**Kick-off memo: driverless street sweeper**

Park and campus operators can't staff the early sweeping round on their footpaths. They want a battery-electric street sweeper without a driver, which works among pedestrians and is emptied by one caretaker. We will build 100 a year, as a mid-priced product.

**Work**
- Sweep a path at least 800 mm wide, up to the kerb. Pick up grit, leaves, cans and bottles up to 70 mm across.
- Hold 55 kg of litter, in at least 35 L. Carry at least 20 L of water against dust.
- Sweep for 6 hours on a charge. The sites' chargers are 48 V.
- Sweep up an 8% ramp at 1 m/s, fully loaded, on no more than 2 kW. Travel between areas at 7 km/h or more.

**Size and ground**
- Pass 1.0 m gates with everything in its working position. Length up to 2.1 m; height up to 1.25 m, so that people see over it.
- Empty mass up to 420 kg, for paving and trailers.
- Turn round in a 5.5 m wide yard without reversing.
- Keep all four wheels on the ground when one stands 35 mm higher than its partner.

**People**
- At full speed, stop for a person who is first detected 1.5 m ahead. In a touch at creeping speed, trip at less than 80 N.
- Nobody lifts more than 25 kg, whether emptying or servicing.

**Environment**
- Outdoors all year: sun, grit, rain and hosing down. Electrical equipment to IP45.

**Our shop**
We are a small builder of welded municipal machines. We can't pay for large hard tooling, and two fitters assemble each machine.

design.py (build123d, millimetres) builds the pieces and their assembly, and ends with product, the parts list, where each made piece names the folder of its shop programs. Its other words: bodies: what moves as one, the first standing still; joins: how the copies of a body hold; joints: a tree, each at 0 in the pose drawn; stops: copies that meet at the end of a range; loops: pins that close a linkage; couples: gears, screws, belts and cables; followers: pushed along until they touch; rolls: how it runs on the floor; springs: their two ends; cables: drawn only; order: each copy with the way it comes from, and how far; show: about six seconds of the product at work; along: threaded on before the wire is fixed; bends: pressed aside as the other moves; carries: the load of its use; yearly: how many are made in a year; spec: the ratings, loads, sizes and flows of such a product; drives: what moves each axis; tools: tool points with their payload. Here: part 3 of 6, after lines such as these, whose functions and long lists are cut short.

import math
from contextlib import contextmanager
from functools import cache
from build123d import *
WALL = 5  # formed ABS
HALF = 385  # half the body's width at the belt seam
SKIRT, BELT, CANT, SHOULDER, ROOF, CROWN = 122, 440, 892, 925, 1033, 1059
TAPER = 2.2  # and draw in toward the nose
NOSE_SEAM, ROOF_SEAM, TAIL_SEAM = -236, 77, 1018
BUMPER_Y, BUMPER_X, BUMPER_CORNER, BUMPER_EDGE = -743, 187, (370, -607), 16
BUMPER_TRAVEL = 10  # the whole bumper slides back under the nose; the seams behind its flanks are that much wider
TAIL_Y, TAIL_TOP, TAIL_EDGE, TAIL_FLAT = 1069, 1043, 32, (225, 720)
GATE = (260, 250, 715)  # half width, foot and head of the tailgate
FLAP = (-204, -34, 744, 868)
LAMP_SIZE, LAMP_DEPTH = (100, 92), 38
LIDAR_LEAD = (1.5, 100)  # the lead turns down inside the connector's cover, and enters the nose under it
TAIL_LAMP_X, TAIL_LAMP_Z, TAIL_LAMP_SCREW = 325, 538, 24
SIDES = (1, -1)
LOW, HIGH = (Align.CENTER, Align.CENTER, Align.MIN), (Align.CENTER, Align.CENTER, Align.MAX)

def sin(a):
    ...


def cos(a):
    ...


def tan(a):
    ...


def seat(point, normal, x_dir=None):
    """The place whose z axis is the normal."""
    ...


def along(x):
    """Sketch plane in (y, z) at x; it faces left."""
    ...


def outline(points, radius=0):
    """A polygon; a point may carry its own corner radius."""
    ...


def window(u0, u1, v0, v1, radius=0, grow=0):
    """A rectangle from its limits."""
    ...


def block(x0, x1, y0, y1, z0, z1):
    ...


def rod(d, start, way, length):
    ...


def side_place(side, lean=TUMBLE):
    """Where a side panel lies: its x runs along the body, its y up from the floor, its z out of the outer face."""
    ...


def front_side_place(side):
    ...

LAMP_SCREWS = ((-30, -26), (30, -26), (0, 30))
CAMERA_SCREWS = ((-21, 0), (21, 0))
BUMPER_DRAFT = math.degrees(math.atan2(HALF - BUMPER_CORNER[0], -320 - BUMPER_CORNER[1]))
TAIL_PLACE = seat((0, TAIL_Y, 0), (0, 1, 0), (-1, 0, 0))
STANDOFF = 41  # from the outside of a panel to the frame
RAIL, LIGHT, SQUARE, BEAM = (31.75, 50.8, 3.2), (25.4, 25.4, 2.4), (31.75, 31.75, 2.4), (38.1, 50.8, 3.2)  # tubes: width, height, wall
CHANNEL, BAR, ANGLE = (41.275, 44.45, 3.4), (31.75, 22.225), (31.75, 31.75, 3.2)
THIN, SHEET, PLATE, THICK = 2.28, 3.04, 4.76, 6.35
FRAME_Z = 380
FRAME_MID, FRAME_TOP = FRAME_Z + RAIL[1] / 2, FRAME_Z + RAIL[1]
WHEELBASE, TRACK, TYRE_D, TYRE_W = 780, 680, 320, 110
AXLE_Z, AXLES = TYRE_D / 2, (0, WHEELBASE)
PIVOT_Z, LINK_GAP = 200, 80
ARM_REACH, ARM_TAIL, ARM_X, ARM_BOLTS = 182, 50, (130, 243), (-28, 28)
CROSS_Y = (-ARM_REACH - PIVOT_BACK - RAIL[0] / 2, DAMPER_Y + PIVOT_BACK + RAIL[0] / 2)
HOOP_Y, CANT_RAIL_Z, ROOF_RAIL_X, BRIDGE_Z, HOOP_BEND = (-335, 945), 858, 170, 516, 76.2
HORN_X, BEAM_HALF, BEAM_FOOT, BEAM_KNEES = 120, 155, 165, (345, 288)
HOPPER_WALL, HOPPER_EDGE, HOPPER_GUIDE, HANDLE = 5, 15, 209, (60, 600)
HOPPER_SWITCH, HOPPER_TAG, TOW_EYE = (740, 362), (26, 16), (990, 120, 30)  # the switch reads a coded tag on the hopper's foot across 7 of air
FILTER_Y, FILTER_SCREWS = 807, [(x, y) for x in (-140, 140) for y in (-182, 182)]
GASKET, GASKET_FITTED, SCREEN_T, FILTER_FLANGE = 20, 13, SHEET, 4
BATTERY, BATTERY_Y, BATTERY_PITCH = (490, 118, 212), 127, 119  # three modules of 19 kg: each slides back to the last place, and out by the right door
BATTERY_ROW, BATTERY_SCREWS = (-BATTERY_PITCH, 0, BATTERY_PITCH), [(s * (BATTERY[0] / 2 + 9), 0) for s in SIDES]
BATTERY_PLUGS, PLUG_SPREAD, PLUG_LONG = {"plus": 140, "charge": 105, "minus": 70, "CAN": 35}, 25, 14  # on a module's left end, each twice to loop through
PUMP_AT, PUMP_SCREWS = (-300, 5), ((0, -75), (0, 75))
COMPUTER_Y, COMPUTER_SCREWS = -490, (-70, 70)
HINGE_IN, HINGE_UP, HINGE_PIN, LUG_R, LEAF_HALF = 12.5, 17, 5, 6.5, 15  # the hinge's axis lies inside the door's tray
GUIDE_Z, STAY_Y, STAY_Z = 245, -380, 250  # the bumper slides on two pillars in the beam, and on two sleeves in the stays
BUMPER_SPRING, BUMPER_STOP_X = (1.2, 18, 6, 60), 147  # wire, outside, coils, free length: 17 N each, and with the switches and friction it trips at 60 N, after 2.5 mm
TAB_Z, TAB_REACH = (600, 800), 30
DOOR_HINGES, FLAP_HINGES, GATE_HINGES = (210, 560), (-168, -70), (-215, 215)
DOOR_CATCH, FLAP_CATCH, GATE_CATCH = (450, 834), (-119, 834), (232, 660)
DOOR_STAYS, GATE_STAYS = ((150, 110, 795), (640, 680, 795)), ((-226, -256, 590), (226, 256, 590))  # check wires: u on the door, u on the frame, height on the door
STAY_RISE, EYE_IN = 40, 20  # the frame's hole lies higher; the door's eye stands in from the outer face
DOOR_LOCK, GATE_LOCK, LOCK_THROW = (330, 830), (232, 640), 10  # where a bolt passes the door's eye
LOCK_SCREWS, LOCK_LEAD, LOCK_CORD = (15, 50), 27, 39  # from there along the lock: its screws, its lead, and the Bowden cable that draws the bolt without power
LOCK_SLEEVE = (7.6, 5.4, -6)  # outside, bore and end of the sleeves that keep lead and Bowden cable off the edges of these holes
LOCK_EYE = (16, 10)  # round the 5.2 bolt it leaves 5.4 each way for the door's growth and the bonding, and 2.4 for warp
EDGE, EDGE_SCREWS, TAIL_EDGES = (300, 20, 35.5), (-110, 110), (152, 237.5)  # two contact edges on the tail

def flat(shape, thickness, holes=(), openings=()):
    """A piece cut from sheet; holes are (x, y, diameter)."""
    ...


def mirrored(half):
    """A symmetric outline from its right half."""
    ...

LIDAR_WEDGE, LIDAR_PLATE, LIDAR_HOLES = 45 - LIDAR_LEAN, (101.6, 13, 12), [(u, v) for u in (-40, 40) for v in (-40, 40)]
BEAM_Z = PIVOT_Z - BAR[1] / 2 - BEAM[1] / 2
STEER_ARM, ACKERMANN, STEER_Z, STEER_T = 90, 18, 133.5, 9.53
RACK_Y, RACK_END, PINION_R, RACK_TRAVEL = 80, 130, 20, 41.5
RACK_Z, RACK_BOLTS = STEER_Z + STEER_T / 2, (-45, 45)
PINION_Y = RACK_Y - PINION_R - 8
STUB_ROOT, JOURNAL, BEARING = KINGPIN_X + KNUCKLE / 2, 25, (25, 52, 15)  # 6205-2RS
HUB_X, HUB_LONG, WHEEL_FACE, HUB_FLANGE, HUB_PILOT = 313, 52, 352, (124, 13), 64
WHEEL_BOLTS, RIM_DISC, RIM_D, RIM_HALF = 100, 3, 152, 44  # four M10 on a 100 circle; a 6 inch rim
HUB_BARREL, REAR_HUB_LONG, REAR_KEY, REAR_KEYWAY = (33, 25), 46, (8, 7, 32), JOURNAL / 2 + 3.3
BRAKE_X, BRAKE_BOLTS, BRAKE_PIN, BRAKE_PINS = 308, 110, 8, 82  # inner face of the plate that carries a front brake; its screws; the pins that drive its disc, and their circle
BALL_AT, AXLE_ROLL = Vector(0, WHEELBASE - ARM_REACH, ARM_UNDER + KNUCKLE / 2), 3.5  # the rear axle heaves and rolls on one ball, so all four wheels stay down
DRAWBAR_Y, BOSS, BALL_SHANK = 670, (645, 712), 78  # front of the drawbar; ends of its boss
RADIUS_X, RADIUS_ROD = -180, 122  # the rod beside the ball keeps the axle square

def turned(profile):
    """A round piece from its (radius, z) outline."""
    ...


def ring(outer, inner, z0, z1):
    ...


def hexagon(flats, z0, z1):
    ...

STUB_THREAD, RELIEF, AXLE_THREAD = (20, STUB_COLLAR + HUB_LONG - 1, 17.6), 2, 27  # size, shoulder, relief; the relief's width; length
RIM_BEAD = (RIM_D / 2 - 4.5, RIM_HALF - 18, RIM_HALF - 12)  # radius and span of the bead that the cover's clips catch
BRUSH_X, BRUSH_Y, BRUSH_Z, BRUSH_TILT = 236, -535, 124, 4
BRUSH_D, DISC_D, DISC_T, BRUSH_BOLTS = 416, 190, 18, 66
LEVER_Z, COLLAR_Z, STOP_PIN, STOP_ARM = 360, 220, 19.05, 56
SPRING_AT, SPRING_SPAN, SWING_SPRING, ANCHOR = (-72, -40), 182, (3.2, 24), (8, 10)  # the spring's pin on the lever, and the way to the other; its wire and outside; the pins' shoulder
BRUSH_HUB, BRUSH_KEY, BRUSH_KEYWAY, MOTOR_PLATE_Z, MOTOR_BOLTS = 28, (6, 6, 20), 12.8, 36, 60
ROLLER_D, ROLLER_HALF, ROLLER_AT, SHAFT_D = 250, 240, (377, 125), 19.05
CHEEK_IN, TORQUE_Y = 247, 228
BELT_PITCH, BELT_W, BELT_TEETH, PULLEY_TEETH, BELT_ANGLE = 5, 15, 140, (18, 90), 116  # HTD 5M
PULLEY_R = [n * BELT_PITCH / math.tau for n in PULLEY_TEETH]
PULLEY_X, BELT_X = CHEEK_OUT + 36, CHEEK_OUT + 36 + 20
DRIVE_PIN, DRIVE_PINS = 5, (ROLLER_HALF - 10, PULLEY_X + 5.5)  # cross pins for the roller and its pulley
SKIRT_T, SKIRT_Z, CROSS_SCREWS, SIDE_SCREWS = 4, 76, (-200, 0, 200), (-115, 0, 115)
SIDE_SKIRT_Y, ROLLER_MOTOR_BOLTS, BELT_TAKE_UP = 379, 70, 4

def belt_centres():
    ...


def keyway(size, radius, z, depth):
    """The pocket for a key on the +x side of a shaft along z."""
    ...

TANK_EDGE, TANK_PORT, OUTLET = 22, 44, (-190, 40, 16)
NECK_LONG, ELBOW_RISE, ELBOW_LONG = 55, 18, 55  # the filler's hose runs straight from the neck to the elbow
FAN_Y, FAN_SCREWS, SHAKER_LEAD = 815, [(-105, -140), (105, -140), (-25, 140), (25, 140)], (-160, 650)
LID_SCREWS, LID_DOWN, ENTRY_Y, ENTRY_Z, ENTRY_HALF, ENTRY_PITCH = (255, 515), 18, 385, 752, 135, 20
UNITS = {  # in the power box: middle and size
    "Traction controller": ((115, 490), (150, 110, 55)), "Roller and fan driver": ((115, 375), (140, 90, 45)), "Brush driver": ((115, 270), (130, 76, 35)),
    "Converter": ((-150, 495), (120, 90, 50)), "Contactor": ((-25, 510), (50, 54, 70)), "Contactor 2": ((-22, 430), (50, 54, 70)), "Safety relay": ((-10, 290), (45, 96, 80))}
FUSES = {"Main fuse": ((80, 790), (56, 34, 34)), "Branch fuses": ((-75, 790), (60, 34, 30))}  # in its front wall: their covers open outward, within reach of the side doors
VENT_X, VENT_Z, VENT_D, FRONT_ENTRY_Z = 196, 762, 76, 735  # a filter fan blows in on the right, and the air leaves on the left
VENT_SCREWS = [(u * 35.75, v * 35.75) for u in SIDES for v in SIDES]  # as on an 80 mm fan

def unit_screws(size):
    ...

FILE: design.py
def make_lock_eye():
    high, (length, width) = EYE_IN - WALL, LOCK_EYE
    with BuildPart() as eye_:
        Cylinder(19, 1.5, align=LOW)
        with BuildSketch(Plane.XZ):
            add(mirrored([(length / 2 + 4, 1), (length / 2 + 4, high + width / 2 + 4, 6)]))
            with Locations((0, high)):
                SlotOverall(length, width, mode=Mode.SUBTRACT)
        extrude(amount=1.5, both=True)
    return eye_.part


def make_bonding_nut(height=STANDOFF - WALL):
    return turned([(0, 0), (19, 0), (19, 1.5), (6, 1.5), (6, height), (3, height), (3, height - 20), (0, height - 20)])


def make_rubber_mount():
    """Lets the long panels grow in the sun."""
    height = STANDOFF - WALL
    return turned([(0, 0), (19, 0), (19, 1.5), (8, 1.5), (8, 15), (6, 15), (6, height), (3, height), (3, height - 18), (0, height - 18)])


SPRING_ROOM = STANDOFF - WALL - 1.5  # between a guide pillar's head and the beam


def make_bumper_spring():
    wire, outside, *_ = BUMPER_SPRING
    return ring(outside, outside - 2 * wire, 0, SPRING_ROOM)


def make_catch():
    height = STANDOFF - WALL - SHEET
    return turned([(0, height), (11, height), (11, height - 9), (8, height - 11), (8, 0), (3, 0), (3, 18), (0, 18)])


def standoff(d, flats, height, tapped_):
    with BuildPart() as post:
        add(hexagon(flats, 0, height))
        Cylinder(d / 2, 6, align=HIGH)
        add(rod(d, (0, 0, height - tapped_), (0, 0, 1), tapped_), mode=Mode.SUBTRACT)
    return post.part


ROD_END, TIE_ROD = 43, 70  # female rod end M10: from the ball to the end of the shank; the stud between two


def make_rod_end():
    with BuildPart() as body:
        Cylinder(13, 10.5)
        add(rod(15, (11.3, 0, 0), (1, 0, 0), ROD_END - 11.3))
        add(Rot(0, 90, 0) * hexagon(17, ROD_END - 6.5, ROD_END))
        add(rod(10, (ROD_END - 20, 0, 0), (1, 0, 0), 20), mode=Mode.SUBTRACT)
        Sphere(9.56, mode=Mode.SUBTRACT)
    return body.part


def make_rod_end_ball():
    with BuildPart() as ball:
        Sphere(9.525)
        Box(20, 20, 14, mode=Mode.INTERSECT)
        Hole(5)
    return ball.part


def make_axle_joint():
    """Its shank runs along x, its pin along z."""
    with BuildPart() as body:
        Cylinder(25, 21)
        add(rod(20, (19, 0, 0), (1, 0, 0), BALL_SHANK - 19))
        Sphere(17.53, mode=Mode.SUBTRACT)
    return body.part


def sleeved_ball(d, sleeve, bore, width):
    with BuildPart() as ball:
        Sphere(d / 2)
        Cylinder(sleeve / 2, width)
        Hole(bore / 2)
    return ball.part


FLANGE_UNIT, GRUB_Z = (113, 60, 90, 12), 29.3  # UCFL204-12: length, width, bolt spacing, flange


def make_flange_housing():
    length, width, bolts, flange = FLANGE_UNIT
    with BuildPart() as housing:
        with BuildSketch():
            Circle(width / 2)
            with Locations((-bolts / 2, 0), (bolts / 2, 0)):
                Circle((length - bolts) / 2)
            add(mirrored([(12.3, -27.2), (49.7, -10.4), (49.7, 10.4), (12.3, 27.2)]))
        extrude(amount=flange)
        Cylinder(width / 2 - 2, 25.5, align=LOW)
        add(turned([(0, -1), (20, -1), (20, 6), (14.15, 6), (14.15, 8.95), (19.05, 8.95), (19.05, 21.05), (14.15, 21.05), (14.15, 23.5), (21, 23.5), (21, 26), (0, 26)]), mode=Mode.SUBTRACT)
        with Locations((-bolts / 2, 0), (bolts / 2, 0)):
            Hole(6)
    return housing.part


def make_flange_insert():
    with BuildPart() as insert:
        add(ring(28.2, SHAFT_D + 0.02, 2.3, 33.3))
        add(ring(38, 28, 9, 21))
        add(rod(6, (0, 0, GRUB_Z), (1, 0, 0), 20), mode=Mode.SUBTRACT)
    return insert.part


# ---------------------------------------------------------------- wheels and brushes, bought
TYRE_SHOULDER, TREAD_SLANT = 48, 28

def tyre_section(inset):
    r, w, bead = TYRE_D / 2 - inset, TYRE_W / 2 - inset, RIM_D / 2
    lip = RIM_HALF - 3 - inset
    return [(bead, -lip), (bead + 12, -lip), (bead + 14, -w, 9), (r, -w, TYRE_SHOULDER - inset), (r, w, TYRE_SHOULDER - inset), (bead + 14, w, 9), (bead + 12, lip), (bead, lip)]


def make_tyre():
    with BuildPart() as groove:
        with BuildSketch(Plane.XZ.rotated((TREAD_SLANT, 0, 0))):
            with Locations((TYRE_D / 2 - TYRE_SHOULDER, (TYRE_W / 2 - TYRE_SHOULDER) / cos(TREAD_SLANT))):
                Rectangle(60, 64, align=(Align.MIN, Align.MIN))
                Ellipse(TYRE_SHOULDER - 3.5, (TYRE_SHOULDER - 3) / cos(TREAD_SLANT), mode=Mode.SUBTRACT)
            add(window(0, TYRE_D / 2 - TYRE_SHOULDER + 4, 0, 100) + window(0, 200, 0, 10), mode=Mode.SUBTRACT)
        extrude(amount=1.75, both=True)
    with BuildPart() as tyre:
        add(turned(tyre_section(0)))
        add(turned(tyre_section(8)), mode=Mode.SUBTRACT)
        add([Rot(0, 0, a) * Rot(turn, 0, turn / 30) * groove.part for a in range(0, 360, 12) for turn in (0, 180)], mode=Mode.SUBTRACT)
    return tyre.part


def make_rim():
    r, w, face = RIM_D / 2, RIM_HALF, WHEEL_FACE - TRACK / 2
    bead, start, end = RIM_BEAD
    with BuildPart() as rim:
        add(turned([(HUB_PILOT / 2, face), (r - 3, face), (r - 3, -w), (r + 12, -w), (r + 12, 3 - w), (r, 3 - w), (r, w - 3), (r + 12, w - 3), (r + 12, w), (r - 3, w),
                    (r - 3, end + 3), (bead, end), (bead, start), (r - 3, start), (r - 3, face + RIM_DISC), (HUB_PILOT / 2, face + RIM_DISC)]))
        with PolarLocations(WHEEL_BOLTS / 2, 4, 45):
            Hole(5.5)
    return rim.part


def make_side_brush():
    r, drop = BRUSH_D / 2, (BRUSH_Z - BRUSH_D / 2 * sin(BRUSH_TILT)) / cos(BRUSH_TILT)
    with BuildPart() as tuft:
        revolve(Plane.XZ * outline([(62, 2 - DISC_T), (86, 2 - DISC_T), (r, -drop), (r - 16, -drop)]), Axis.Z, 3)
    with BuildPart() as brush:
        add(turned([(22, 0), (DISC_D / 2, 0, 5), (DISC_D / 2, -DISC_T, 2), (22, -DISC_T)]))
        add([Rot(0, 0, a) * tuft.part for a in range(0, 360, 4)])
        with PolarLocations(BRUSH_BOLTS / 2, 4, 45):
            Hole(4)
    return brush.part


def make_roller():
    bunches = [p for z in range(-ROLLER_HALF, ROLLER_HALF, 60) for p in ((44, z + 5), (ROLLER_D / 2, z + 1), (ROLLER_D / 2, z + 59), (44, z + 55))]
    with BuildPart() as row:
        revolve(Plane.XZ * outline([(38, 5 - ROLLER_HALF), *bunches, (38, ROLLER_HALF - 5)]), Axis.Z, 11)
    with BuildPart() as roller:
        Cylinder(40, 2 * ROLLER_HALF)
        add([Rot(0, 0, a) * row.part for a in range(0, 360, 30)])
        Cylinder(34, 2 * ROLLER_HALF - 72, mode=Mode.SUBTRACT)
        Hole(SHAFT_D / 2 + 0.05)
        add(block(-17, 17, -2.55, 2.55, DRIVE_PINS[0] - 5, ROLLER_HALF), mode=Mode.SUBTRACT)
    return roller.part


# ---------------------------------------------------------------- drives, bought
def finned(d, z0, z1, count, fin=4):
    """A motor's ribbed case along z."""
    with BuildPart() as case:
        with BuildSketch(Plane.XY.offset(z0)):
            Circle(d / 2 - fin)
            with PolarLocations(d / 2 - fin, count):
                Rectangle(2 * fin - 0.2, 3)
        extrude(amount=z1 - z0)
    return case.part


TRACTION = (112, 8, 128, -30, 150)  # motor: y and z from the axle, diameter, from x, to x
TUBE_END = HUB_X - 12


def make_transaxle():
    """x runs along the axle."""
    y, z, d, start, _ = TRACTION
    pad = PIVOT_Z - BAR[1] / 2 - AXLE_Z
    with BuildPart() as case:
        with BuildSketch(along(start)):
            Circle(55)
            with Locations((y, z)):
                Circle(d / 2 + 2)
            add(outline([(-1, -54), (-9, 53), (y - 11, z + 64), (y - 2, z - 65)]))
        extrude(amount=-80)
        add(Rot(0, 90, 0) * turned([(0, -TUBE_END), (30, -TUBE_END), (30, 22 - TUBE_END), (23, 28 - TUBE_END), (23, start - 125), (46, start - 80), (46, start), (23, start + 45), (23, TUBE_END - 28), (30, TUBE_END - 22), (30, TUBE_END), (0, TUBE_END)]))
        for s in SIDES:
            add(block(s * ARM_X[1] - 17, s * ARM_X[1] + 17, -42, 42, 2, pad))
            add(rod(JOURNAL + 0.1, (s * 5, 0, 0), (s, 0, 0), TUBE_END), mode=Mode.SUBTRACT)
            for v in ARM_BOLTS:
                add(rod(10, (s * ARM_X[1], v, pad - 24), (0, 0, 1), 24), mode=Mode.SUBTRACT)
    return case.part


def make_traction_motor():
    _, _, d, start, end = TRACTION
    with BuildPart() as motor:
        add(finned(d, 14, end - start - 14, 24, 6))
        Cylinder(d / 2, 14, align=LOW)
        add(rod(d, (0, 0, end - start - 14), (0, 0, 1), 14))
    return motor.part


def make_traction_brake():
    with BuildPart() as brake:
        add(turned([(0, 0), (50, 0), (50, 9), (62, 9), (62, 42), (26, 42), (26, 54), (0, 54)]))  # the cap holds the encoder
        add(block(55, 95, -5, 5, 20, 26))  # hand release, for towing
    return brake.part


BRAKE_D, BRAKE_BORE, BRAKE_LONG = 136, 68, 26.5
BRAKE_DISC, BRAKE_GAP = (19.3, 23.3), 0.3  # the disc's faces; the air gap is set in the unit


def make_front_brake():
    """Magnet, springs and armature, and the counter plate that they clamp the disc against; the hub turns in its bore."""
    with BuildPart() as brake:
        add(ring(BRAKE_D, BRAKE_BORE, 0, BRAKE_LONG))
        add(ring(HUB_FLANGE[0] + 2, 0, BRAKE_DISC[0] - BRAKE_GAP / 2, BRAKE_DISC[1] + BRAKE_GAP / 2), mode=Mode.SUBTRACT)
        add(ring(BRAKE_PINS + BRAKE_PIN + 4, 0, BRAKE_DISC[1], BRAKE_LONG), mode=Mode.SUBTRACT)
        add(motor_holes(BRAKE_BOLTS, 12), mode=Mode.SUBTRACT)
    return brake.part


def make_brake_disc():
    """Lined on both faces; it slides on the two pins of the hub."""
    with BuildPart() as disc:
        add(ring(HUB_FLANGE[0], BRAKE_BORE, *BRAKE_DISC))
        with PolarLocations(BRAKE_PINS / 2, 2):
            Hole(BRAKE_PIN / 2 + 0.15)
    return disc.part


def make_half_shaft():
    end = HUB_X + REAR_HUB_LONG - 1
    with BuildPart() as shaft:
        add(turned([(0, 5.1), (JOURNAL / 2, 5.1), (JOURNAL / 2, TUBE_END + 0.2), (17, TUBE_END + 0.2), (17, HUB_X), (JOURNAL / 2, HUB_X), (JOURNAL / 2, end), (10, end), (10, end + AXLE_THREAD), (0, end + AXLE_THREAD)]))
        add(keyway(REAR_KEY, JOURNAL / 2, HUB_X + REAR_HUB_LONG / 2, 4), mode=Mode.SUBTRACT)
    return shaft.part


RACK_HALF, SERVO_Z, RACK_TUBE, RACK_D = 55, 190, 38, 22
BOOT_X, BOOT_LONG, BOOT_CUFF, BOOT_CLIP = 33, 78, (8, 2), (5, 0.6)  # from the rack's middle; a cuff's length and wall; a clip's width and thickness
BOOT_FOLDS, BOOT_ROOT, BOOT_CREST, BOOT_WALL = 7, 21, 30, 1  # the folds close to 20.5 and open to 103.5


def make_rack_housing():
    """Drawn in the front axle's place."""
    with BuildPart() as housing:
        add(rod(RACK_TUBE, (-RACK_HALF, RACK_Y, RACK_Z), (1, 0, 0), 2 * RACK_HALF))
        add(rod(62, (0, PINION_Y, RACK_Z - 19), (0, 0, 1), SERVO_Z - RACK_Z + 19))
        add(block(-58, 58, BEAM[0] / 2, 42, BEAM_Z - 16, BEAM_Z + 16))
        add(rod(RACK_D + 0.1, (-RACK_HALF, RACK_Y, RACK_Z), (1, 0, 0), 2 * RACK_HALF), mode=Mode.SUBTRACT)
        add(rod(2 * PINION_R - 5, (0, PINION_Y, RACK_Z - 12), (0, 0, 1), 26), mode=Mode.SUBTRACT)
        add(rod(16.1, (0, PINION_Y, RACK_Z - 12), (0, 0, 1), 80), mode=Mode.SUBTRACT)
        for x in RACK_BOLTS:
            add(rod(8, (x, BEAM[0] / 2, BEAM_Z), (0, 1, 0), 20), mode=Mode.SUBTRACT)
    return housing.part


def make_rack():
    with BuildPart() as rack:
        add(rod(RACK_D, (18 - RACK_END, 0, 0), (1, 0, 0), 2 * RACK_END - 36))
        with BuildSketch(Plane.XY.offset(-STEER_T / 2)):
            SlotCenterToCenter(2 * RACK_END, 20)
        extrude(amount=STEER_T)
        with Locations((-RACK_END, 0), (RACK_END, 0)):
            Hole(5.1)
    return rack.part


def make_rack_boot():
    """Keeps grit and spray off the teeth; z runs outward from its cuff on the housing to its cuff on the rack."""
    (cuff, wall), tube, bar = BOOT_CUFF, RACK_TUBE / 2, RACK_D / 2
    end, flanks = BOOT_LONG - cuff, 2 * BOOT_FOLDS
    step = (end - cuff - 2 * BOOT_WALL) / flanks
    inside = [(BOOT_CREST if k % 2 else BOOT_ROOT, cuff + BOOT_WALL + k * step) for k in range(flanks + 1)]
    rise = BOOT_WALL * math.hypot(step, BOOT_CREST - BOOT_ROOT) / step
    outside = [(BOOT_ROOT + rise, cuff), *((r + rise, z) for r, z in inside), (BOOT_ROOT + rise, end)]
    return turned([(tube, 0), (tube + wall, 0), (tube + wall, cuff), *outside, (bar + wall, end), (bar + wall, BOOT_LONG),
                   (bar, BOOT_LONG), (bar, end - BOOT_WALL), *inside[::-1], (tube, cuff + BOOT_WALL)])


def boot_clip(d):
    """On a cuff over the diameter d; its ear is not drawn"""
    bore, (width, t) = d + 2 * BOOT_CUFF[1], BOOT_CLIP
    return ring(bore + 2 * t, bore, -width / 2, width / 2)


def make_pinion():
    return turned([(0, -11.9), (PINION_R - 3.1, -11.9), (PINION_R - 3.1, 13.9), (8, 13.9), (8, SERVO_Z - RACK_Z + 20), (0, SERVO_Z - RACK_Z + 20)])


def make_steering_servo():
    with BuildPart() as servo:
        Cylinder(31, 78, align=LOW)  # planetary gear
        extrude(Plane.XY.offset(78) * window(-30, 30, -30, 30, 7), 82)
        add(rod(52, (0, 0, 160), (0, 0, 1), 24))  # absolute encoder
        Cylinder(8.05, 20.2, align=LOW, mode=Mode.SUBTRACT)
    return servo.part


def motor_holes(circle, depth, z=0):
    return [rod(6, (circle / 2 * cos(a), circle / 2 * sin(a), z), (0, 0, 1), depth) for a in range(45, 360, 90)]


def make_brush_motor():
    with BuildPart() as motor:
        add(turned([(0, -4), (20, -4), (20, 0), (37, 0), (37, 72), (33, 72), (33, 76), (0, 76)]))
        add(finned(72, 76, 160, 16))
        add(rod(64, (0, 0, 160), (0, 0, 1), 18))
        add(rod(20.1, (0, 0, -4), (0, 0, 1), 54.2), mode=Mode.SUBTRACT)
        add(motor_holes(MOTOR_BOLTS, 15), mode=Mode.SUBTRACT)
    return motor.part


def make_brush_shaft():
    """z = 0 is the top of the brush."""
    face = MOTOR_PLATE_Z + THICK
    with BuildPart() as shaft:
        add(turned([(4, 0.5), (10, 0.5), (10, BRUSH_HUB), (13, BRUSH_HUB), (13, face - 4.2), (10, face - 4.2), (10, face + 50), (0, face + 50), (0, 22), (4, 22)]))
        add(keyway(BRUSH_KEY, 10, BRUSH_HUB / 2, 3.5), mode=Mode.SUBTRACT)
    return shaft.part


ROLLER_MOTOR = (92, 150, 14)  # diameter, length, shaft


def make_roller_motor():
    d, length, shaft = ROLLER_MOTOR
    with BuildPart() as motor:
        add(turned([(0, -3), (20, -3), (20, 0), (d / 2, 0), (d / 2, 18), (0, 18)]))
        add(finned(d, 18, length - 16, 20))
        add(rod(d - 4, (0, 0, length - 16), (0, 0, 1), 16))
        add(rod(shaft + 0.1, (0, 0, -3), (0, 0, 1), 63.2), mode=Mode.SUBTRACT)
        add(motor_holes(ROLLER_MOTOR_BOLTS, 15), mode=Mode.SUBTRACT)
    return motor.part


def make_motor_shaft():
    """z is the robot's x; a flat takes the pulley's set screw."""
    with BuildPart() as shaft:
        add(rod(ROLLER_MOTOR[2], (0, 0, CHEEK_IN - 60), (0, 0, 1), PULLEY_X + 32 - CHEEK_IN + 60))
        add(block(ROLLER_MOTOR[2] / 2 - 1, 10, -10, 10, PULLEY_X, PULLEY_X + 40), mode=Mode.SUBTRACT)
    return shaft.part


TOOTH = ((-1.5, 0.6), (-0.7, 2.5), (0.7, 2.5), (1.5, 0.6))  # along the belt, depth under the pitch line


def belt_point(s, depth):
    """s along the pitch line, clockwise from the top of the small pulley at the origin."""
    (r1, r2), c = PULLEY_R, belt_centres()
    a = math.asin((r1 - r2) / c)
    run, wrap = c * math.cos(a), r2 * (math.pi - 2 * a)
    if s < run:
        return (r1 - depth) * math.sin(a) + s * math.cos(a), (r1 - depth) * math.cos(a) - s * math.sin(a)
    if s < run + wrap:
        t = math.pi / 2 - a - (s - run) / r2
        return c + (r2 - depth) * math.cos(t), (r2 - depth) * math.sin(t)
    if s < 2 * run + wrap:
        return c + (r2 - depth) * math.sin(a) - (s - run - wrap) * math.cos(a), (depth - r2) * math.cos(a) - (s - run - wrap) * math.sin(a)
    t = a - math.pi / 2 - (s - 2 * run - wrap) / r1
    return (r1 - depth) * math.cos(t), (r1 - depth) * math.sin(t)


def make_belt():
    back = [belt_point(k * BELT_PITCH, -1.3) for k in range(BELT_TEETH)]
    teeth = [belt_point((k + 0.5) * BELT_PITCH + u, depth) for k in range(BELT_TEETH) for u, depth in TOOTH]
    with BuildPart() as belt:
        extrude(Face(Wire.make_polygon(back), [Wire.make_polygon(teeth)]), BELT_W / 2, both=True)
    return belt.part


def pulley(k, bore, hub):
    """Its grooves meet the belt's teeth; the set screw or the cross pin lies on x."""
    r, n, c = PULLEY_R[k], PULLEY_TEETH[k], belt_centres()
    x, y = belt_point((BELT_TEETH - 0.5 if k == 0 else round(c / BELT_PITCH) + 10.5) * BELT_PITCH, 0)
    first = math.atan2(y, x - k * c)
    rim = [((r - depth - 0.08) * math.cos(t), (r - depth - 0.08) * math.sin(t)) for i in range(n) for u, depth in TOOTH for t in [first + (i * BELT_PITCH + u * 1.12) / r]]
    start = BELT_X - PULLEY_X - BELT_W / 2 - 1
    with BuildPart() as wheel:
        extrude(Pos(0, 0, start) * Face(Wire.make_polygon(rim)), BELT_W + 2, dir=(0, 0, 1))
        Cylinder(hub / 2, start, align=LOW)
        for z in (start - 1.5, start + BELT_W + 2)[: 2 - 2 * k]:
            add(rod(2 * r + 6, (0, 0, z), (0, 0, 1), 1.5))
        Hole(bore / 2)
        add(rod(DRIVE_PIN, (-hub, 0, DRIVE_PINS[1] - PULLEY_X), (1, 0, 0), 2 * hub) if k else rod(6, (0, 0, 5), (1, 0, 0), hub), mode=Mode.SUBTRACT)
        if k:
            with PolarLocations(0.62 * r, 6):
                Hole(14)
    return wheel.part


def set_screw(length):  # ISO 4026 M6
    with BuildPart() as screw:
        Cylinder(3, length, align=HIGH)
        add(hexagon(3, -2, 0), mode=Mode.SUBTRACT)
    return screw.part


ACTUATOR_IN, ACTUATOR_STROKE, ACTUATOR_TUBE, EYE_W = 146, 35, 111, 33.8
FLOAT, FLOAT_BUSH = 13, 14  # a brush hangs in the slot of the rod's eye, and rides up over the road: a side brush by 35, the roller by 40


def eye(z, neck, way):
    """An eye for a 10 mm pin along x, with a neck that runs up or down."""
    with BuildPart() as lug:
        add(rod(22, (-EYE_W / 2, 0, z), (1, 0, 0), EYE_W))
        add(rod(18, (0, 0, z), (0, 0, way), neck))
        add(rod(10.08, (-20, 0, z), (1, 0, 0), 40), mode=Mode.SUBTRACT)
    return lug.part


def make_actuator():
    """The rear pin is the origin; the rod runs along z, the motor lies at -x."""
    with BuildPart() as housing:
        add(eye(0, 28, 1))
        extrude(Plane.XY.offset(27) * window(-58, 20, -20, 20, 19), 26)
        add(rod(32, (0, 0, 53), (0, 0, 1), ACTUATOR_TUBE - 53))
        add(rod(36, (-38, 0, 53), (0, 0, 1), 56))
        add(rod(18.1, (0, 0, 32), (0, 0, 1), 100), mode=Mode.SUBTRACT)
    return housing.part


def make_actuator_rod():
    """The outer end of its slot is the origin."""
    with BuildPart() as ram:
        add(rod(18, (0, 0, -FLOAT), (0, 0, -1), ACTUATOR_IN - 32.2 - FLOAT))
        for width, mode in ((22, Mode.ADD), (FLOAT_BUSH + 0.1, Mode.SUBTRACT)):
            with BuildSketch(Plane.YZ):
                with Locations((0, -FLOAT / 2)):
                    SlotCenterToCenter(FLOAT, width, rotation=90)
            extrude(amount=EYE_W / 2 - 2.1, both=True, mode=mode)
    return ram.part


def make_float_bush():
    r, w = FLOAT_BUSH / 2, EYE_W / 2
    return turned([(5.04, -w), (10, -w), (10, 2 - w), (r, 2 - w), (r, w - 2), (10, w - 2), (10, w), (5.04, w)])


DAMPER, DAMPER_BUMP, DAMPER_DROOP, SPRING_SEAT = FRAME_MID - PIVOT_Z, 28, 18, 36


def ball_eye(way):
    """The housing of a damper's ball, with a neck that runs up or down."""
    with BuildPart() as lug:
        add(rod(32, (-6, 0, 0), (1, 0, 0), 12))
        add(block(-5, 5, -9, 9, 0, way * (SPRING_SEAT - 4)))
        Sphere(11.03, rotation=(0, 90, 0), mode=Mode.SUBTRACT)
    return lug.part


def make_damper():
    """The upper eye is the origin; z runs down to the other."""
    end = DAMPER - SPRING_SEAT - DAMPER_BUMP - 8
    with BuildPart() as body:
        add(ball_eye(1))
        add(turned([(0, SPRING_SEAT - 6), (24, SPRING_SEAT - 6), (24, SPRING_SEAT), (17, SPRING_SEAT), (17, end), (6.05, end), (6.05, end - 10), (14.05, end - 10), (14.05, SPRING_SEAT), (0, SPRING_SEAT)]))
    return body.part


def make_damper_rod():
    piston = -SPRING_SEAT - DAMPER_BUMP - 18 - DAMPER_DROOP
    with BuildPart() as piece:
        add(ball_eye(-1))
        add(turned([(0, 6 - SPRING_SEAT), (24, 6 - SPRING_SEAT), (24, -SPRING_SEAT), (15, -SPRING_SEAT), (15, -SPRING_SEAT - 8), (6, -SPRING_SEAT - 8), (6, piston), (14, piston), (14, piston - 14), (0, piston - 14)]))
    return piece.part


def make_coil_spring():
    return ring(48, 36, 0, DAMPER - 2 * SPRING_SEAT)


def scroll(inset):
    """The blower's spiral, with its outlet toward +y."""
    spiral = [((108 + 38 * a / 300 - inset) * cos(60 + a), (108 + 38 * a / 300 - inset) * sin(60 + a)) for a in range(0, 301, 30)]
    with BuildSketch() as shape:
        with BuildLine():
            Spline(*spiral)
            Polyline(spiral[-1], (spiral[-1][0], 205 + inset), (spiral[0][0] + 2 * inset, 205 + inset), spiral[0])
        make_face()
    return shape.sketch


def make_blower():
    with BuildPart() as housing:
        extrude(scroll(0), 66, dir=(0, 0, 1))
        extrude(window(-118, 118, -152, 152, 14), 3)
        extrude(Pos(0, 0, 3) * scroll(2.5), 60, dir=(0, 0, 1), mode=Mode.SUBTRACT)
        with BuildSketch():  # finger guard across the outlet
            with Locations((100, 203)):
                with GridLocations(10, 0, 9, 1):
                    Circle(1.5)
        extrude(amount=66)
        add(finned(96, 66, 156, 18))
        Cylinder(58, 3, align=LOW, mode=Mode.SUBTRACT)
        add(rod(12.1, (0, 0, 60), (0, 0, 1), 60.2), mode=Mode.SUBTRACT)
        with Locations(*FAN_SCREWS):
            Cylinder(2.75, 3, align=LOW, mode=Mode.SUBTRACT)
    return housing.part


def make_impeller():
    with BuildPart() as impeller:
        add(turned([(0, 44), (14, 44), (14, 58), (98, 58), (98, 60), (14, 60), (14, 62.8), (6, 62.8), (6, 120), (0, 120)]))
        add(ring(196, 120, 6, 8))
        with BuildSketch(Plane.XY.offset(8)):
            with PolarLocations(77, 10):
                Rectangle(44, 2, rotation=42)
        extrude(amount=50)
    return impeller.part


FILTER_H, SHAKER_Z, SHAKER_SCREWS = 62, 28, ((0, -34), (0, 34))


def make_filter():
    pleats = [(-160 + 10 * k, 6 if k % 2 else FILTER_H - 12) for k in range(33)]
    with BuildPart() as panel:
        extrude(window(-180, 180, -192, 192, 10), FILTER_FLANGE)
        extrude(window(-168, 168, -168, 168, 6), FILTER_H)
        extrude(window(-159, 159, -159, 159), FILTER_H, mode=Mode.SUBTRACT)
        extrude(Plane.XZ * Face(Wire.make_polygon(pleats + [(x, z + 5) for x, z in reversed(pleats)])), 160, both=True)
        add(block(-25, 25, -160, 160, FILTER_H - 10, FILTER_H))  # the bar that the shaker sits on
        with Locations(*FILTER_SCREWS):
            Hole(2.75)
        for x, y in SHAKER_SCREWS:
            add(rod(5, (x, y, FILTER_H - 9), (0, 0, 1), 9), mode=Mode.SUBTRACT)
    return panel.part


def make_shaker():
    with BuildPart() as motor:
        add(block(-18, 18, -42, 42, 0, 5))
        add(rod(50, (-45, 0, SHAKER_Z), (1, 0, 0), 90))
        add(rod(8.1, (10, 0, SHAKER_Z), (1, 0, 0), 35), mode=Mode.SUBTRACT)
        with Locations(*SHAKER_SCREWS):
            Hole(2.75)
    return motor.part


def make_shaker_weight():
    with BuildPart() as weight:
        add(rod(8, (10.1, 0, 0), (1, 0, 0), 50))
        add(rod(30, (45.2, 0, -7), (1, 0, 0), 12))
    return weight.part


# ---------------------------------------------------------------- sensors and lamps, bought
LIDAR_BASE, LIDAR_WINDOW, LIDAR_CAP = 10, (38, 66), 89


def make_lidar_base():
    with BuildPart() as base:
        with BuildSketch():
            RectangleRounded(92, 92, 8)
            with Locations(*LIDAR_HOLES):
                Circle(11)
        extrude(amount=LIDAR_BASE)
        add(ring(76, 0, LIDAR_BASE, LIDAR_WINDOW[0]))
        fin = along(36) * outline([(-6.5, LIDAR_BASE), (-3.5, LIDAR_BASE), (6.5, LIDAR_WINDOW[0]), (3.5, LIDAR_WINDOW[0])])
        for a in range(0, 360, 15):
            extrude(Rot(0, 0, a) * fin, 7.5, dir=(cos(a), sin(a), 0))
        with Locations(*LIDAR_HOLES):
            Hole(2.75)
            with Locations((0, 0, LIDAR_BASE - 4)):
                Cylinder(5, 4, align=LOW, mode=Mode.SUBTRACT)
    return base.part


def make_lidar_window():
    return ring(78, 0, *LIDAR_WINDOW)


def make_lidar_cap():
    with BuildPart() as cap:
        add(ring(84, 0, LIDAR_WINDOW[1], LIDAR_WINDOW[1] + 8))
        with BuildSketch(Plane.XY.offset(LIDAR_WINDOW[1] + 8)):
            Circle(14)
            with PolarLocations(26, 24):
                Rectangle(32, 2, rotation=20)
        extrude(amount=LIDAR_CAP - LIDAR_WINDOW[1] - 8)
        add(turned([(0, LIDAR_CAP - 8), (12, LIDAR_CAP - 8), (32, LIDAR_CAP), (0, LIDAR_CAP)]), mode=Mode.SUBTRACT)
    return cap.part


def make_lidar_plug():
    """The cover of the right-angle connector at the lidar's back."""
    with BuildPart() as plug:
        add(rod(36, (0, 46, 21), (0, 1, 0), 72))
        fillet(plug.edges().sort_by(Axis.Y)[-1], 12)
        add(rod(14, (0, LIDAR_LEAD[1], 21), (0, 0, -1), 30))  # the lead's boot
    return plug.part


def make_camera():
    """z = 0 is its seat; it looks along +z."""
    with BuildPart() as camera:
        extrude(window(-25, 25, -8, 8, 4), -3)
        extrude(window(-14, 14, -14, 14, 3), -24)
        Cylinder(10, 9, align=LOW)
        with Locations(*CAMERA_SCREWS):
            Hole(1.6)
    return camera.part


def make_camera_lens():
    return turned([(0, 9), (10, 9), (10, 12), (8, 12), (8, 11), (4.5, 13), (0, 13.6)])


def lamp_outline(inset):
    w, h = LAMP_SIZE
    return window(-w / 2, w / 2, -h / 2, h / 2, 28, -inset)


def make_headlight():
    with BuildPart() as housing:
        extrude(lamp_outline(0), LAMP_DEPTH - 1)
        extrude(Pos(0, 0, LAMP_DEPTH - 6) * lamp_outline(3), 6, mode=Mode.SUBTRACT)
        with Locations(*LAMP_SCREWS):
            Cylinder(2, 11, align=LOW, mode=Mode.SUBTRACT)
    return housing.part


def make_lamp_ring():
    return flat(lamp_outline(3), 6, openings=[lamp_outline(14)])


def make_lamp_lens():
    """Two projectors, one over the other, with a rib between them."""
    with BuildPart() as lens:
        extrude(lamp_outline(14), 2)
        with BuildSketch(Plane.XY.offset(2)):
            with GridLocations(0, 32, 1, 2):
                RectangleRounded(30, 25, 9)
        extrude(amount=4)
        fillet(lens.edges().group_by(Axis.Z)[-1], 3.5)
        extrude(window(-30, 30, -1.25, 1.25), 3.5)
    return lens.part


def make_tail_lamp():
    """Wraps round the left corner of the tail; turned over, it fits the right one."""
    with BuildPart() as lamp:
        extrude(outline([(292, TAIL_Y - 40), (HALF + 8, TAIL_Y - 40), (HALF + 8, TAIL_Y + 30, 30), (292, TAIL_Y + 30, 20)]), 45, both=True)
        fillet(lamp.edges().filter_by(Plane.XY).filter_by(lambda e: e.center().Y > TAIL_Y - 39), 16)
        extrude(outline([(200, 900), (HALF - 1, 900), (HALF - 1, TAIL_Y, TAIL_EDGE - 2), (200, TAIL_Y)]), 50, both=True, mode=Mode.SUBTRACT)
        for s in SIDES:
            add(rod(4, (TAIL_LAMP_X, TAIL_Y, s * TAIL_LAMP_SCREW), (0, 1, 0), 11), mode=Mode.SUBTRACT)
    return lamp.part


def make_stop_body():  # 22 mm stop button, for a panel to 5 mm
    return turned([(0, -16), (11, -16), (11, 0), (14.75, 0), (14.75, 11, 1.2), (9.15, 11), (9.15, 5), (0, 5)])


def make_stop_head():
    return turned([(0, 10), (9, 10), (9, 17), (14, 17), (14, 23), (11, 27), (20, 27), (20, 33, 2), (11, 38.5), (0, 39)])


def make_stop_contacts():
    with BuildPart() as contacts:
        extrude(Plane.XY.offset(-16) * window(-14.75, 14.75, -14.75, 14.75, 2), -3)
        for s in SIDES:
            add(block(s * 0.15, s * 9.85, -19, 19, -47, -19))
    return contacts.part


def make_safety_edge():
    length, width, high = EDGE
    with BuildPart() as edge:
        extrude(Plane.YZ * mirrored([(width / 2, 0), (width / 2, 12), (width / 2 - 3, 13), (width / 2, 20), (width / 2, high, 9)]), length / 2, both=True)
        with Locations(*((x, 0) for x in EDGE_SCREWS)):
            Cylinder(2, 11, align=LOW, mode=Mode.SUBTRACT)
    return edge.part


def make_bumper_switch():
    return turned([(0, -36), (11, -36), (11, 22), (5.05, 22), (5.05, 0), (7.05, 0), (7.05, -4 - BUMPER_TRAVEL), (0, -4 - BUMPER_TRAVEL)])


def make_switch_plunger():
    tip = STANDOFF - WALL
    return turned([(0, -4), (7, -4), (7, 0), (5, 0), (5, tip, 3), (0, tip)])


def make_door_lock():
    """z = 0 lies on the frame; the bolt runs along x, through the door's eye at x = 0."""
    z = STANDOFF - EYE_IN
    with BuildPart() as case:
        extrude(window(5, 60, -12, 12, 2), 28)
        add([Pos(x, 0) * ring(*LOCK_SLEEVE, 0) for x in (LOCK_LEAD, LOCK_CORD)])
        add(rod(5.3, (5, 0, z), (1, 0, 0), 22), mode=Mode.SUBTRACT)
        add(rod(9.1, (25, 0, z), (1, 0, 0), 15 + LOCK_THROW), mode=Mode.SUBTRACT)
        with Locations(*((x, 0) for x in LOCK_SCREWS)):
            Cylinder(2, 9, align=LOW, mode=Mode.SUBTRACT)
    return case.part


def make_lock_bolt():
    return turned([(0, -6), (1.2, -6), (2.6, -3), (2.6, 25), (4.5, 25), (4.5, 40), (0, 40)])


# ---------------------------------------------------------------- electrics and water, bought
def electric_unit(size, screws, hole=4.5, fins=0):
    """A case with screwed ears, and cooling fins or a row of terminals on top."""
    w, d, h = size
    with BuildPart() as unit:
        extrude(window(-w / 2, w / 2, -d / 2, d / 2, 3), h - 8)
        with BuildSketch():
            for x, y in screws:
                add(window(min(x, 0) - 7, max(x, 0) + 7, y - 8, y + 8, 3))
        extrude(amount=3)
        with BuildSketch(Plane.XY.offset(h - 8)):
            with GridLocations((w - 12) / (fins - 1) if fins else w / 2, 0, fins or 2, 1):
                if fins:
                    Rectangle(3, d - 8)
                else:
                    Circle(4)
        extrude(amount=8)
        with Locations(*screws):
            Hole(hole / 2)
    return unit.part


def box_unit(name, fins=0):
    return electric_unit(UNITS[name][1], unit_screws(UNITS[name][1]), fins=fins)


def make_traction_controller():
    return box_unit("Traction controller", 12)


def make_roller_and_fan_driver():
    return box_unit("Roller and fan driver", 12)


def make_brush_driver():
    return box_unit("Brush driver", 10)


def make_converter():
    return box_unit("Converter", 10)


def make_contactor():
    return box_unit("Contactor")


def fuse_holder(name, fins=0):
    """Its sealed cover stands out through the wall."""
    w, d, _ = size = FUSES[name][1]
    with BuildPart() as holder:
        add(electric_unit(size, unit_screws(size), fins=fins))
        extrude(window(5 - w / 2, w / 2 - 5, 5 - d / 2, d / 2 - 5, 3), -20)
    return holder.part


def vent(depth):
    """A louvred filter outside the wall; a fan's barrel reaches in through it."""
    with BuildPart() as case:
        extrude(window(-45, 45, -45, 45, 5), 14)
        with BuildSketch(Plane.XY.offset(14)):
            with GridLocations(0, 9, 1, 7):
                SlotOverall(60, 5)
        extrude(amount=-5, mode=Mode.SUBTRACT)
        Cylinder(VENT_D / 2 - 0.5, depth, align=HIGH)
        with Locations(*VENT_SCREWS):
            Cylinder(2, 11, align=LOW, mode=Mode.SUBTRACT)
    return case.part


def make_main_fuse():
    return fuse_holder("Main fuse")


def make_branch_fuses():
    return fuse_holder("Branch fuses", 3)


def make_safety_relay():
    return box_unit("Safety relay")


COMPUTER, SENSOR_HUB, RADAR, PUMP = (216, 200, 80), (112, 90, 40), (80, 80, 26), (62, 126, 72)


def make_battery():
    w, d, h = BATTERY
    with BuildPart() as pack:
        extrude(window(-w / 2, w / 2, -d / 2, d / 2, 8), h)
        extrude(window(-w / 2 - 18, w / 2 + 18, 10 - d / 2, d / 2 - 10, 8), 4)
        with Locations(*(seat((w / 2, s * PLUG_SPREAD, z), (1, 0, 0)) for s in SIDES for z in BATTERY_PLUGS.values())):
            Cylinder(13, PLUG_LONG, align=LOW)  # sealed plugs
        with BuildSketch(Plane.XY.offset(h / 2)):  # handle
            add(window(-w / 2 - 38, 20 - w / 2, 3 - d / 2, d / 2 - 3, 16))
            add(window(-w / 2 - 28, 20 - w / 2, 11 - d / 2, d / 2 - 11, 8), mode=Mode.SUBTRACT)
        extrude(amount=8, both=True)
        with Locations(*BATTERY_SCREWS):
            Cylinder(3.3, 4, align=LOW, mode=Mode.SUBTRACT)
    return pack.part


def make_computer():
    return electric_unit(COMPUTER, [(s * HORN_X, y) for s in SIDES for y in COMPUTER_SCREWS], 6.6, 14)


def make_antenna():
    return turned([(0, 26), (30, 26, 12), (42, 6), (42, 0), (3, 0), (3, 19), (0, 19)])


def make_pump():
    w, d, h = PUMP
    with BuildPart() as pump:
        extrude(window(-20, 20, -84, 84, 6), 4)
        add(rod(w, (0, -d / 2 + 40, h / 2 - 2), (0, 1, 0), d - 40))  # motor
        extrude(window(-w / 2, w / 2, -d / 2, 42 - d / 2, 6), h)  # pump head with strainer and valve
        with Locations(*PUMP_SCREWS):
            Hole(2.75)
    return pump.part


def make_nozzle():
    with BuildPart() as nozzle:
        add(hexagon(14, 0, 7))
        add(turned([(0, -18), (4, -18), (4, -11), (5, -11), (5, 0), (5, 12), (2, 16), (0, 16)]))
        Hole(0.6)
    return nozzle.part


def tank_plug(top):
    """Pushes into a port of the tank, and holds by its bead."""
    r = TANK_PORT / 2
    return turned([(0, top), (r + 5, top, 2), (r + 5, 0), (r, 0), (r, -HOPPER_WALL), (r + 1.2, -HOPPER_WALL - 1), (r - 1, -12), (0, -12)])


def make_tank_elbow():
    with BuildPart() as elbow:
        add(tank_plug(4))
        with BuildLine(Plane.XZ) as path:
            FilletPolyline((0, -12), (0, ELBOW_RISE), (-ELBOW_LONG * sin(45), ELBOW_RISE + ELBOW_LONG * cos(45)), radius=22)
        for d, mode in ((38, Mode.ADD), (32, Mode.SUBTRACT)):
            with BuildSketch(Plane.XY.offset(-12)):
                Circle(d / 2)
            sweep(path=path.line, mode=mode)
    return elbow.part


def make_filler_neck():
    return turned([(0, 12), (28, 12, 3), (28, 4), (36, 4, 2), (36, 0), (24, 0), (24, -20), (19, -20), (19, -NECK_LONG), (16, -NECK_LONG), (16, 0), (0, 0)])


def make_tank_outlet():
    r = OUTLET[2] / 2
    return turned([(3, -9), (r, -9), (r, 0), (r + 4, 0), (r + 4, 4), (4.5, 4), (4.5, 18), (3, 18)])


def grommet(hole, bore, sheet):
    r = hole / 2
    return turned([(bore / 2, -2), (r + 1.2, -2), (r + 1.2, 0), (r, 0), (r, sheet), (r + 1.8, sheet), (r + 1.8, sheet + 2), (bore / 2, sheet + 2)])


def make_handle():
    x = HANDLE[0]
    with BuildPart() as handle:
        extrude(Plane.XZ * outline([(-x - 8, 0), (-x - 8, 32, 16), (x + 8, 32, 16), (x + 8, 0), (x - 8, 0), (x - 8, 22, 6), (8 - x, 22, 6), (8 - x, 0)]), 8, both=True)
        with Locations((-x, 0), (x, 0)):
            Cylinder(3, 15, align=LOW, mode=Mode.SUBTRACT)
    return handle.part


def make_hopper_tag():
    d, high = HOPPER_TAG
    return turned([(0, high), (d / 2, high, 2), (d / 2, 0), (3, 0), (3, 9), (0, 9)])


def panel_part(d, head, rise, back):
    """A socket or switch that goes through a panel from the front."""
    return turned([(0, -back), (d / 2, -back), (d / 2, 0), (head / 2, 0), (head / 2, 4), (d / 2 + 2, 4), (d / 2 + 2, rise), (0, rise)])


ENTRY_HOLES = [ENTRY_PITCH * (k - 5.5) for k in range(12)]


def make_cable_entry():
    return flat(window(-ENTRY_HALF - 9, ENTRY_HALF + 9, -17, 17, 6), 8, [*((x, 0, 13) for x in ENTRY_HOLES), *((s * ENTRY_HALF, 0, 4.5) for s in SIDES)])


# ---------------------------------------------------------------- putting it together
PLACES, BODIES, STEPS = {}, {"frame": []}, [[]]
JOINS, JOINTS, LOOPS, STOPS, SPRINGS, COUPLES, FOLLOWERS, DRIVES, WHEELS = [], [], [], [], [], [], [], [], []
X, Y, Z = Vector(1, 0, 0), Vector(0, 1, 0), Vector(0, 0, 1)
HAND, FLIP = {1: "left", -1: "right"}, Rot(180, 0, 0)

def xyz(vector):
    return [round(v, 4) + 0 for v in Vector(vector)]


def normal(place):
    return place.z_axis.direction


def lengthwise(x, z, y=0):
    return seat((x, y, z), Y, -X)


def crosswise(y, z, side=1, x=0):
    return seat((x, y, z), X * side, Y * side)


def copy(name, place, body="frame", **joins):
    """One more copy of a piece; each further word names a join and the copies that it is joined to."""
    PLACES.setdefault(name, []).append(place)
    label = f"{name}-{len(PLACES[name])}"
    BODIES.setdefault(body, []).append(label)
    JOINS.extend([label, other, kind] for kind, others in joins.items() for other in others)
    return label


def put(labels, *moves):
    """A step of the order; the moves lead from the place outward."""
    way = {"path": [xyz(m) for m in moves]} if len(moves) > 1 else {"from": xyz(moves[0].normalized()), "travel": round(moves[0].length)}
    STEPS[-1].append({"put": list(labels), **way})
    return labels


def fit(name, place, *moves, body="frame", **joins):
    return put([copy(name, place, body, **joins)], *(moves or [normal(place) * 30]))[0]


def fasten(name, places, body="frame", travel=None, onward=()):
    """Screws or nuts that go in side by side."""
    travel = travel or (float(name.split("x")[1]) + 2 if "x" in name else 20)
    return put([copy(name, place, body) for place in places], normal(places[0]) * travel, *onward)


def weld_nuts(d, places, host, body="frame", travel=8):
    put([copy(f"Weld nut M{d}", place, body, weld=[host]) for place in places], normal(places[0]) * travel)


def clinch_nuts(d, places, host):
    put([copy(f"Clinch nut M{d}", place, press=[host]) for place in places], normal(places[0]) * 8)


def under(place, points, z=0):
    """Places that face the other way."""
    return [p * FLIP for p in pattern(place, points, z)]


def pattern(place, points, z=0):
    return [place * Pos(x, y, z) for x, y in points]


def in_row(spots):
    return [(x, 0) for x in spots]


def circle(d, z=0):
    return [Pos(d / 2 * cos(a), d / 2 * sin(a), z) for a in range(45, 360, 90)]


@contextmanager
def group(name, *moves):
    STEPS.append([])
    yield
    steps = STEPS.pop()
    STEPS[-1].append({"group": name, "steps": steps})
    put([f"@{name}"], *moves)


def joint(name, on, at, axis, limits=None, kind="hinge", **words):
    """The joint and the body that it moves share their name."""
    JOINTS.append({"name": name, "type": kind, "on": on, "moves": name, "at": xyz(at), "axis": xyz(axis), **({"range": limits if isinstance(limits, dict) else list(limits)} if limits else {}), **words})
    return name


def drive(name, by, rated, peak, speed, **words):
    DRIVES.append({"joint": name, "by": list(by), "rated": rated, "peak": peak, "speed": speed, **words})


def pivot(at, body="frame", *aside, turned_round=False):
    """A pin through a channel, head inboard."""
    out = X * (1 if (at.X >= 0) != turned_round else -1)
    place = seat(at - out * CHANNEL[0] / 2, out, Z)
    fit("Pivot pin", place, out * -75, *aside, body=body)
    fit("Lock nut M8", place * Pos(0, 0, CHANNEL[0]), out * 20, *aside, body=body)


def bushes(at, bar, body):
    for s in SIDES:
        fit("Pivot bush", seat(at + X * s * BAR[0] / 2, X * s), body=body, press=[bar])


def clevis(at, opening, along_, body="frame", **joins):
    """A short channel that opens toward "opening" and runs along "along_"."""
    return fit("Clevis", seat(at, along_, opening.cross(along_)), opening * 30, body=body, **joins)


def rubber_strip(rubber, place, body="frame", screw="Screw M5x16"):
    strip, screws = ("Short strip", SIDE_SCREWS) if rubber == "Side skirt" else ("Long strip", CROSS_SCREWS)
    fit(rubber, place, normal(place) * 12, body=body)
    fit(strip, place * Pos(0, 0, SKIRT_T), normal(place) * 12, body=body)
    fasten(screw, pattern(place, in_row(screws), SKIRT_T + THIN), body)


def actuator(name, top, foot, moved, limits, working=0, side=1, on="frame", moves=()):
    way = (foot - top).normalized()
    case = joint(f"{name} actuator", on, top, X)
    ram = joint(name, case, top, way, limits, "slide")
    rider = joint(f"{name} float", ram, foot, -way, (0, FLOAT), "slide", holds_by="load", **({"after": {name: working}} if working else {}))
    parts = put([copy("Actuator", seat(top, way, X * side), case), copy("Actuator rod", seat(foot, way, X * side), ram), copy("Float bush", seat(foot, X), rider)], *(moves or [way * -40]))
    pivot(foot, moved)
    LOOPS.append({"between": [rider, moved], "at": xyz(foot), "axis": xyz(X)})
    STOPS.extend({"joint": rider, "at": at, "between": [parts[2], parts[1]]} for at in (0, FLOAT))
    drive(name, parts[:2], 2000, 2500, 6, brake=True)


# ---------------------------------------------------------------- the welded frame
DOORS = {  # place, foot, hinges, catch, and the sheet behind with its thickness
    "Door left": (side_place(1), BELT, DOOR_HINGES, DOOR_CATCH, "Side frame left-1", THIN),
    "Door right": (side_place(-1), BELT, [-u for u in DOOR_HINGES], (-DOOR_CATCH[0], DOOR_CATCH[1]), "Side frame right-1", THIN),
    "Flap": (side_place(1), FLAP[2], FLAP_HINGES, FLAP_CATCH, "Side frame left-1", THIN),
    "Tailgate": (TAIL_PLACE, GATE[1], GATE_HINGES, GATE_CATCH, "Tail frame-1", SHEET)}
STAYS = {"Door left": DOOR_STAYS, "Door right": [(-u, -v, z) for u, v, z in DOOR_STAYS], "Tailgate": GATE_STAYS}
LOCKS = {**{f"Door {HAND[s]}": side_place(s) * Pos(s * DOOR_LOCK[0], DOOR_LOCK[1], -STANDOFF) * Rot(0, 0, 90 - 90 * s) for s in SIDES},
         "Tailgate": TAIL_PLACE * Pos(-GATE_LOCK[0], GATE_LOCK[1], -STANDOFF) * Rot(0, 0, 90)}
LUGS, CATCHES, DOORWAY = {}, {}, (286, 400, 590)


def hinge_place(place, u, foot):
    return place * Pos(u, foot + HINGE_UP, -HINGE_IN) * Rot(0, 90, 0)


def tab_seats(side):
    root = NOSE_SEAM + (HOOP_Y[0] - LIGHT[0] / 2 - (STANDOFF + SHEET) * sin(TAPER) - NOSE_SEAM) / cos(TAPER)
    return [front_side_place(side) * Pos(side * (root - TAB_REACH), z) for z in TAB_Z]


def stay_seat(side):
    out = Vector(side * cos(BUMPER_DRAFT), -sin(BUMPER_DRAFT), 0)
    return seat((side * (BUMPER_CORNER[0] + (STAY_Y - BUMPER_CORNER[1]) * tan(BUMPER_DRAFT)), STAY_Y, STAY_Z), out, Z.cross(out))


def spindle_place(side):
    return Pos(side * BRUSH_X, CROSS_Y[0], FRAME_Z) * FLIP


def spring_pins(side):
    """Under the swing lever, and under the bracket ahead of it."""
    return [Vector(side * (BRUSH_X + SPRING_AT[0]), CROSS_Y[0] + SPRING_AT[1] - span, LEVER_Z) for span in (0, SPRING_SPAN)]


def wing_place(side):
    return Pos(0, 0, GUIDE_Z) * Rot(0, 90 - 90 * side, 0)


def radius_lug(y):
    """On the inboard side of a ball of the radius rod."""
    return crosswise(BALL_AT.Y + y, BALL_AT.Z, x=RADIUS_X + 9)
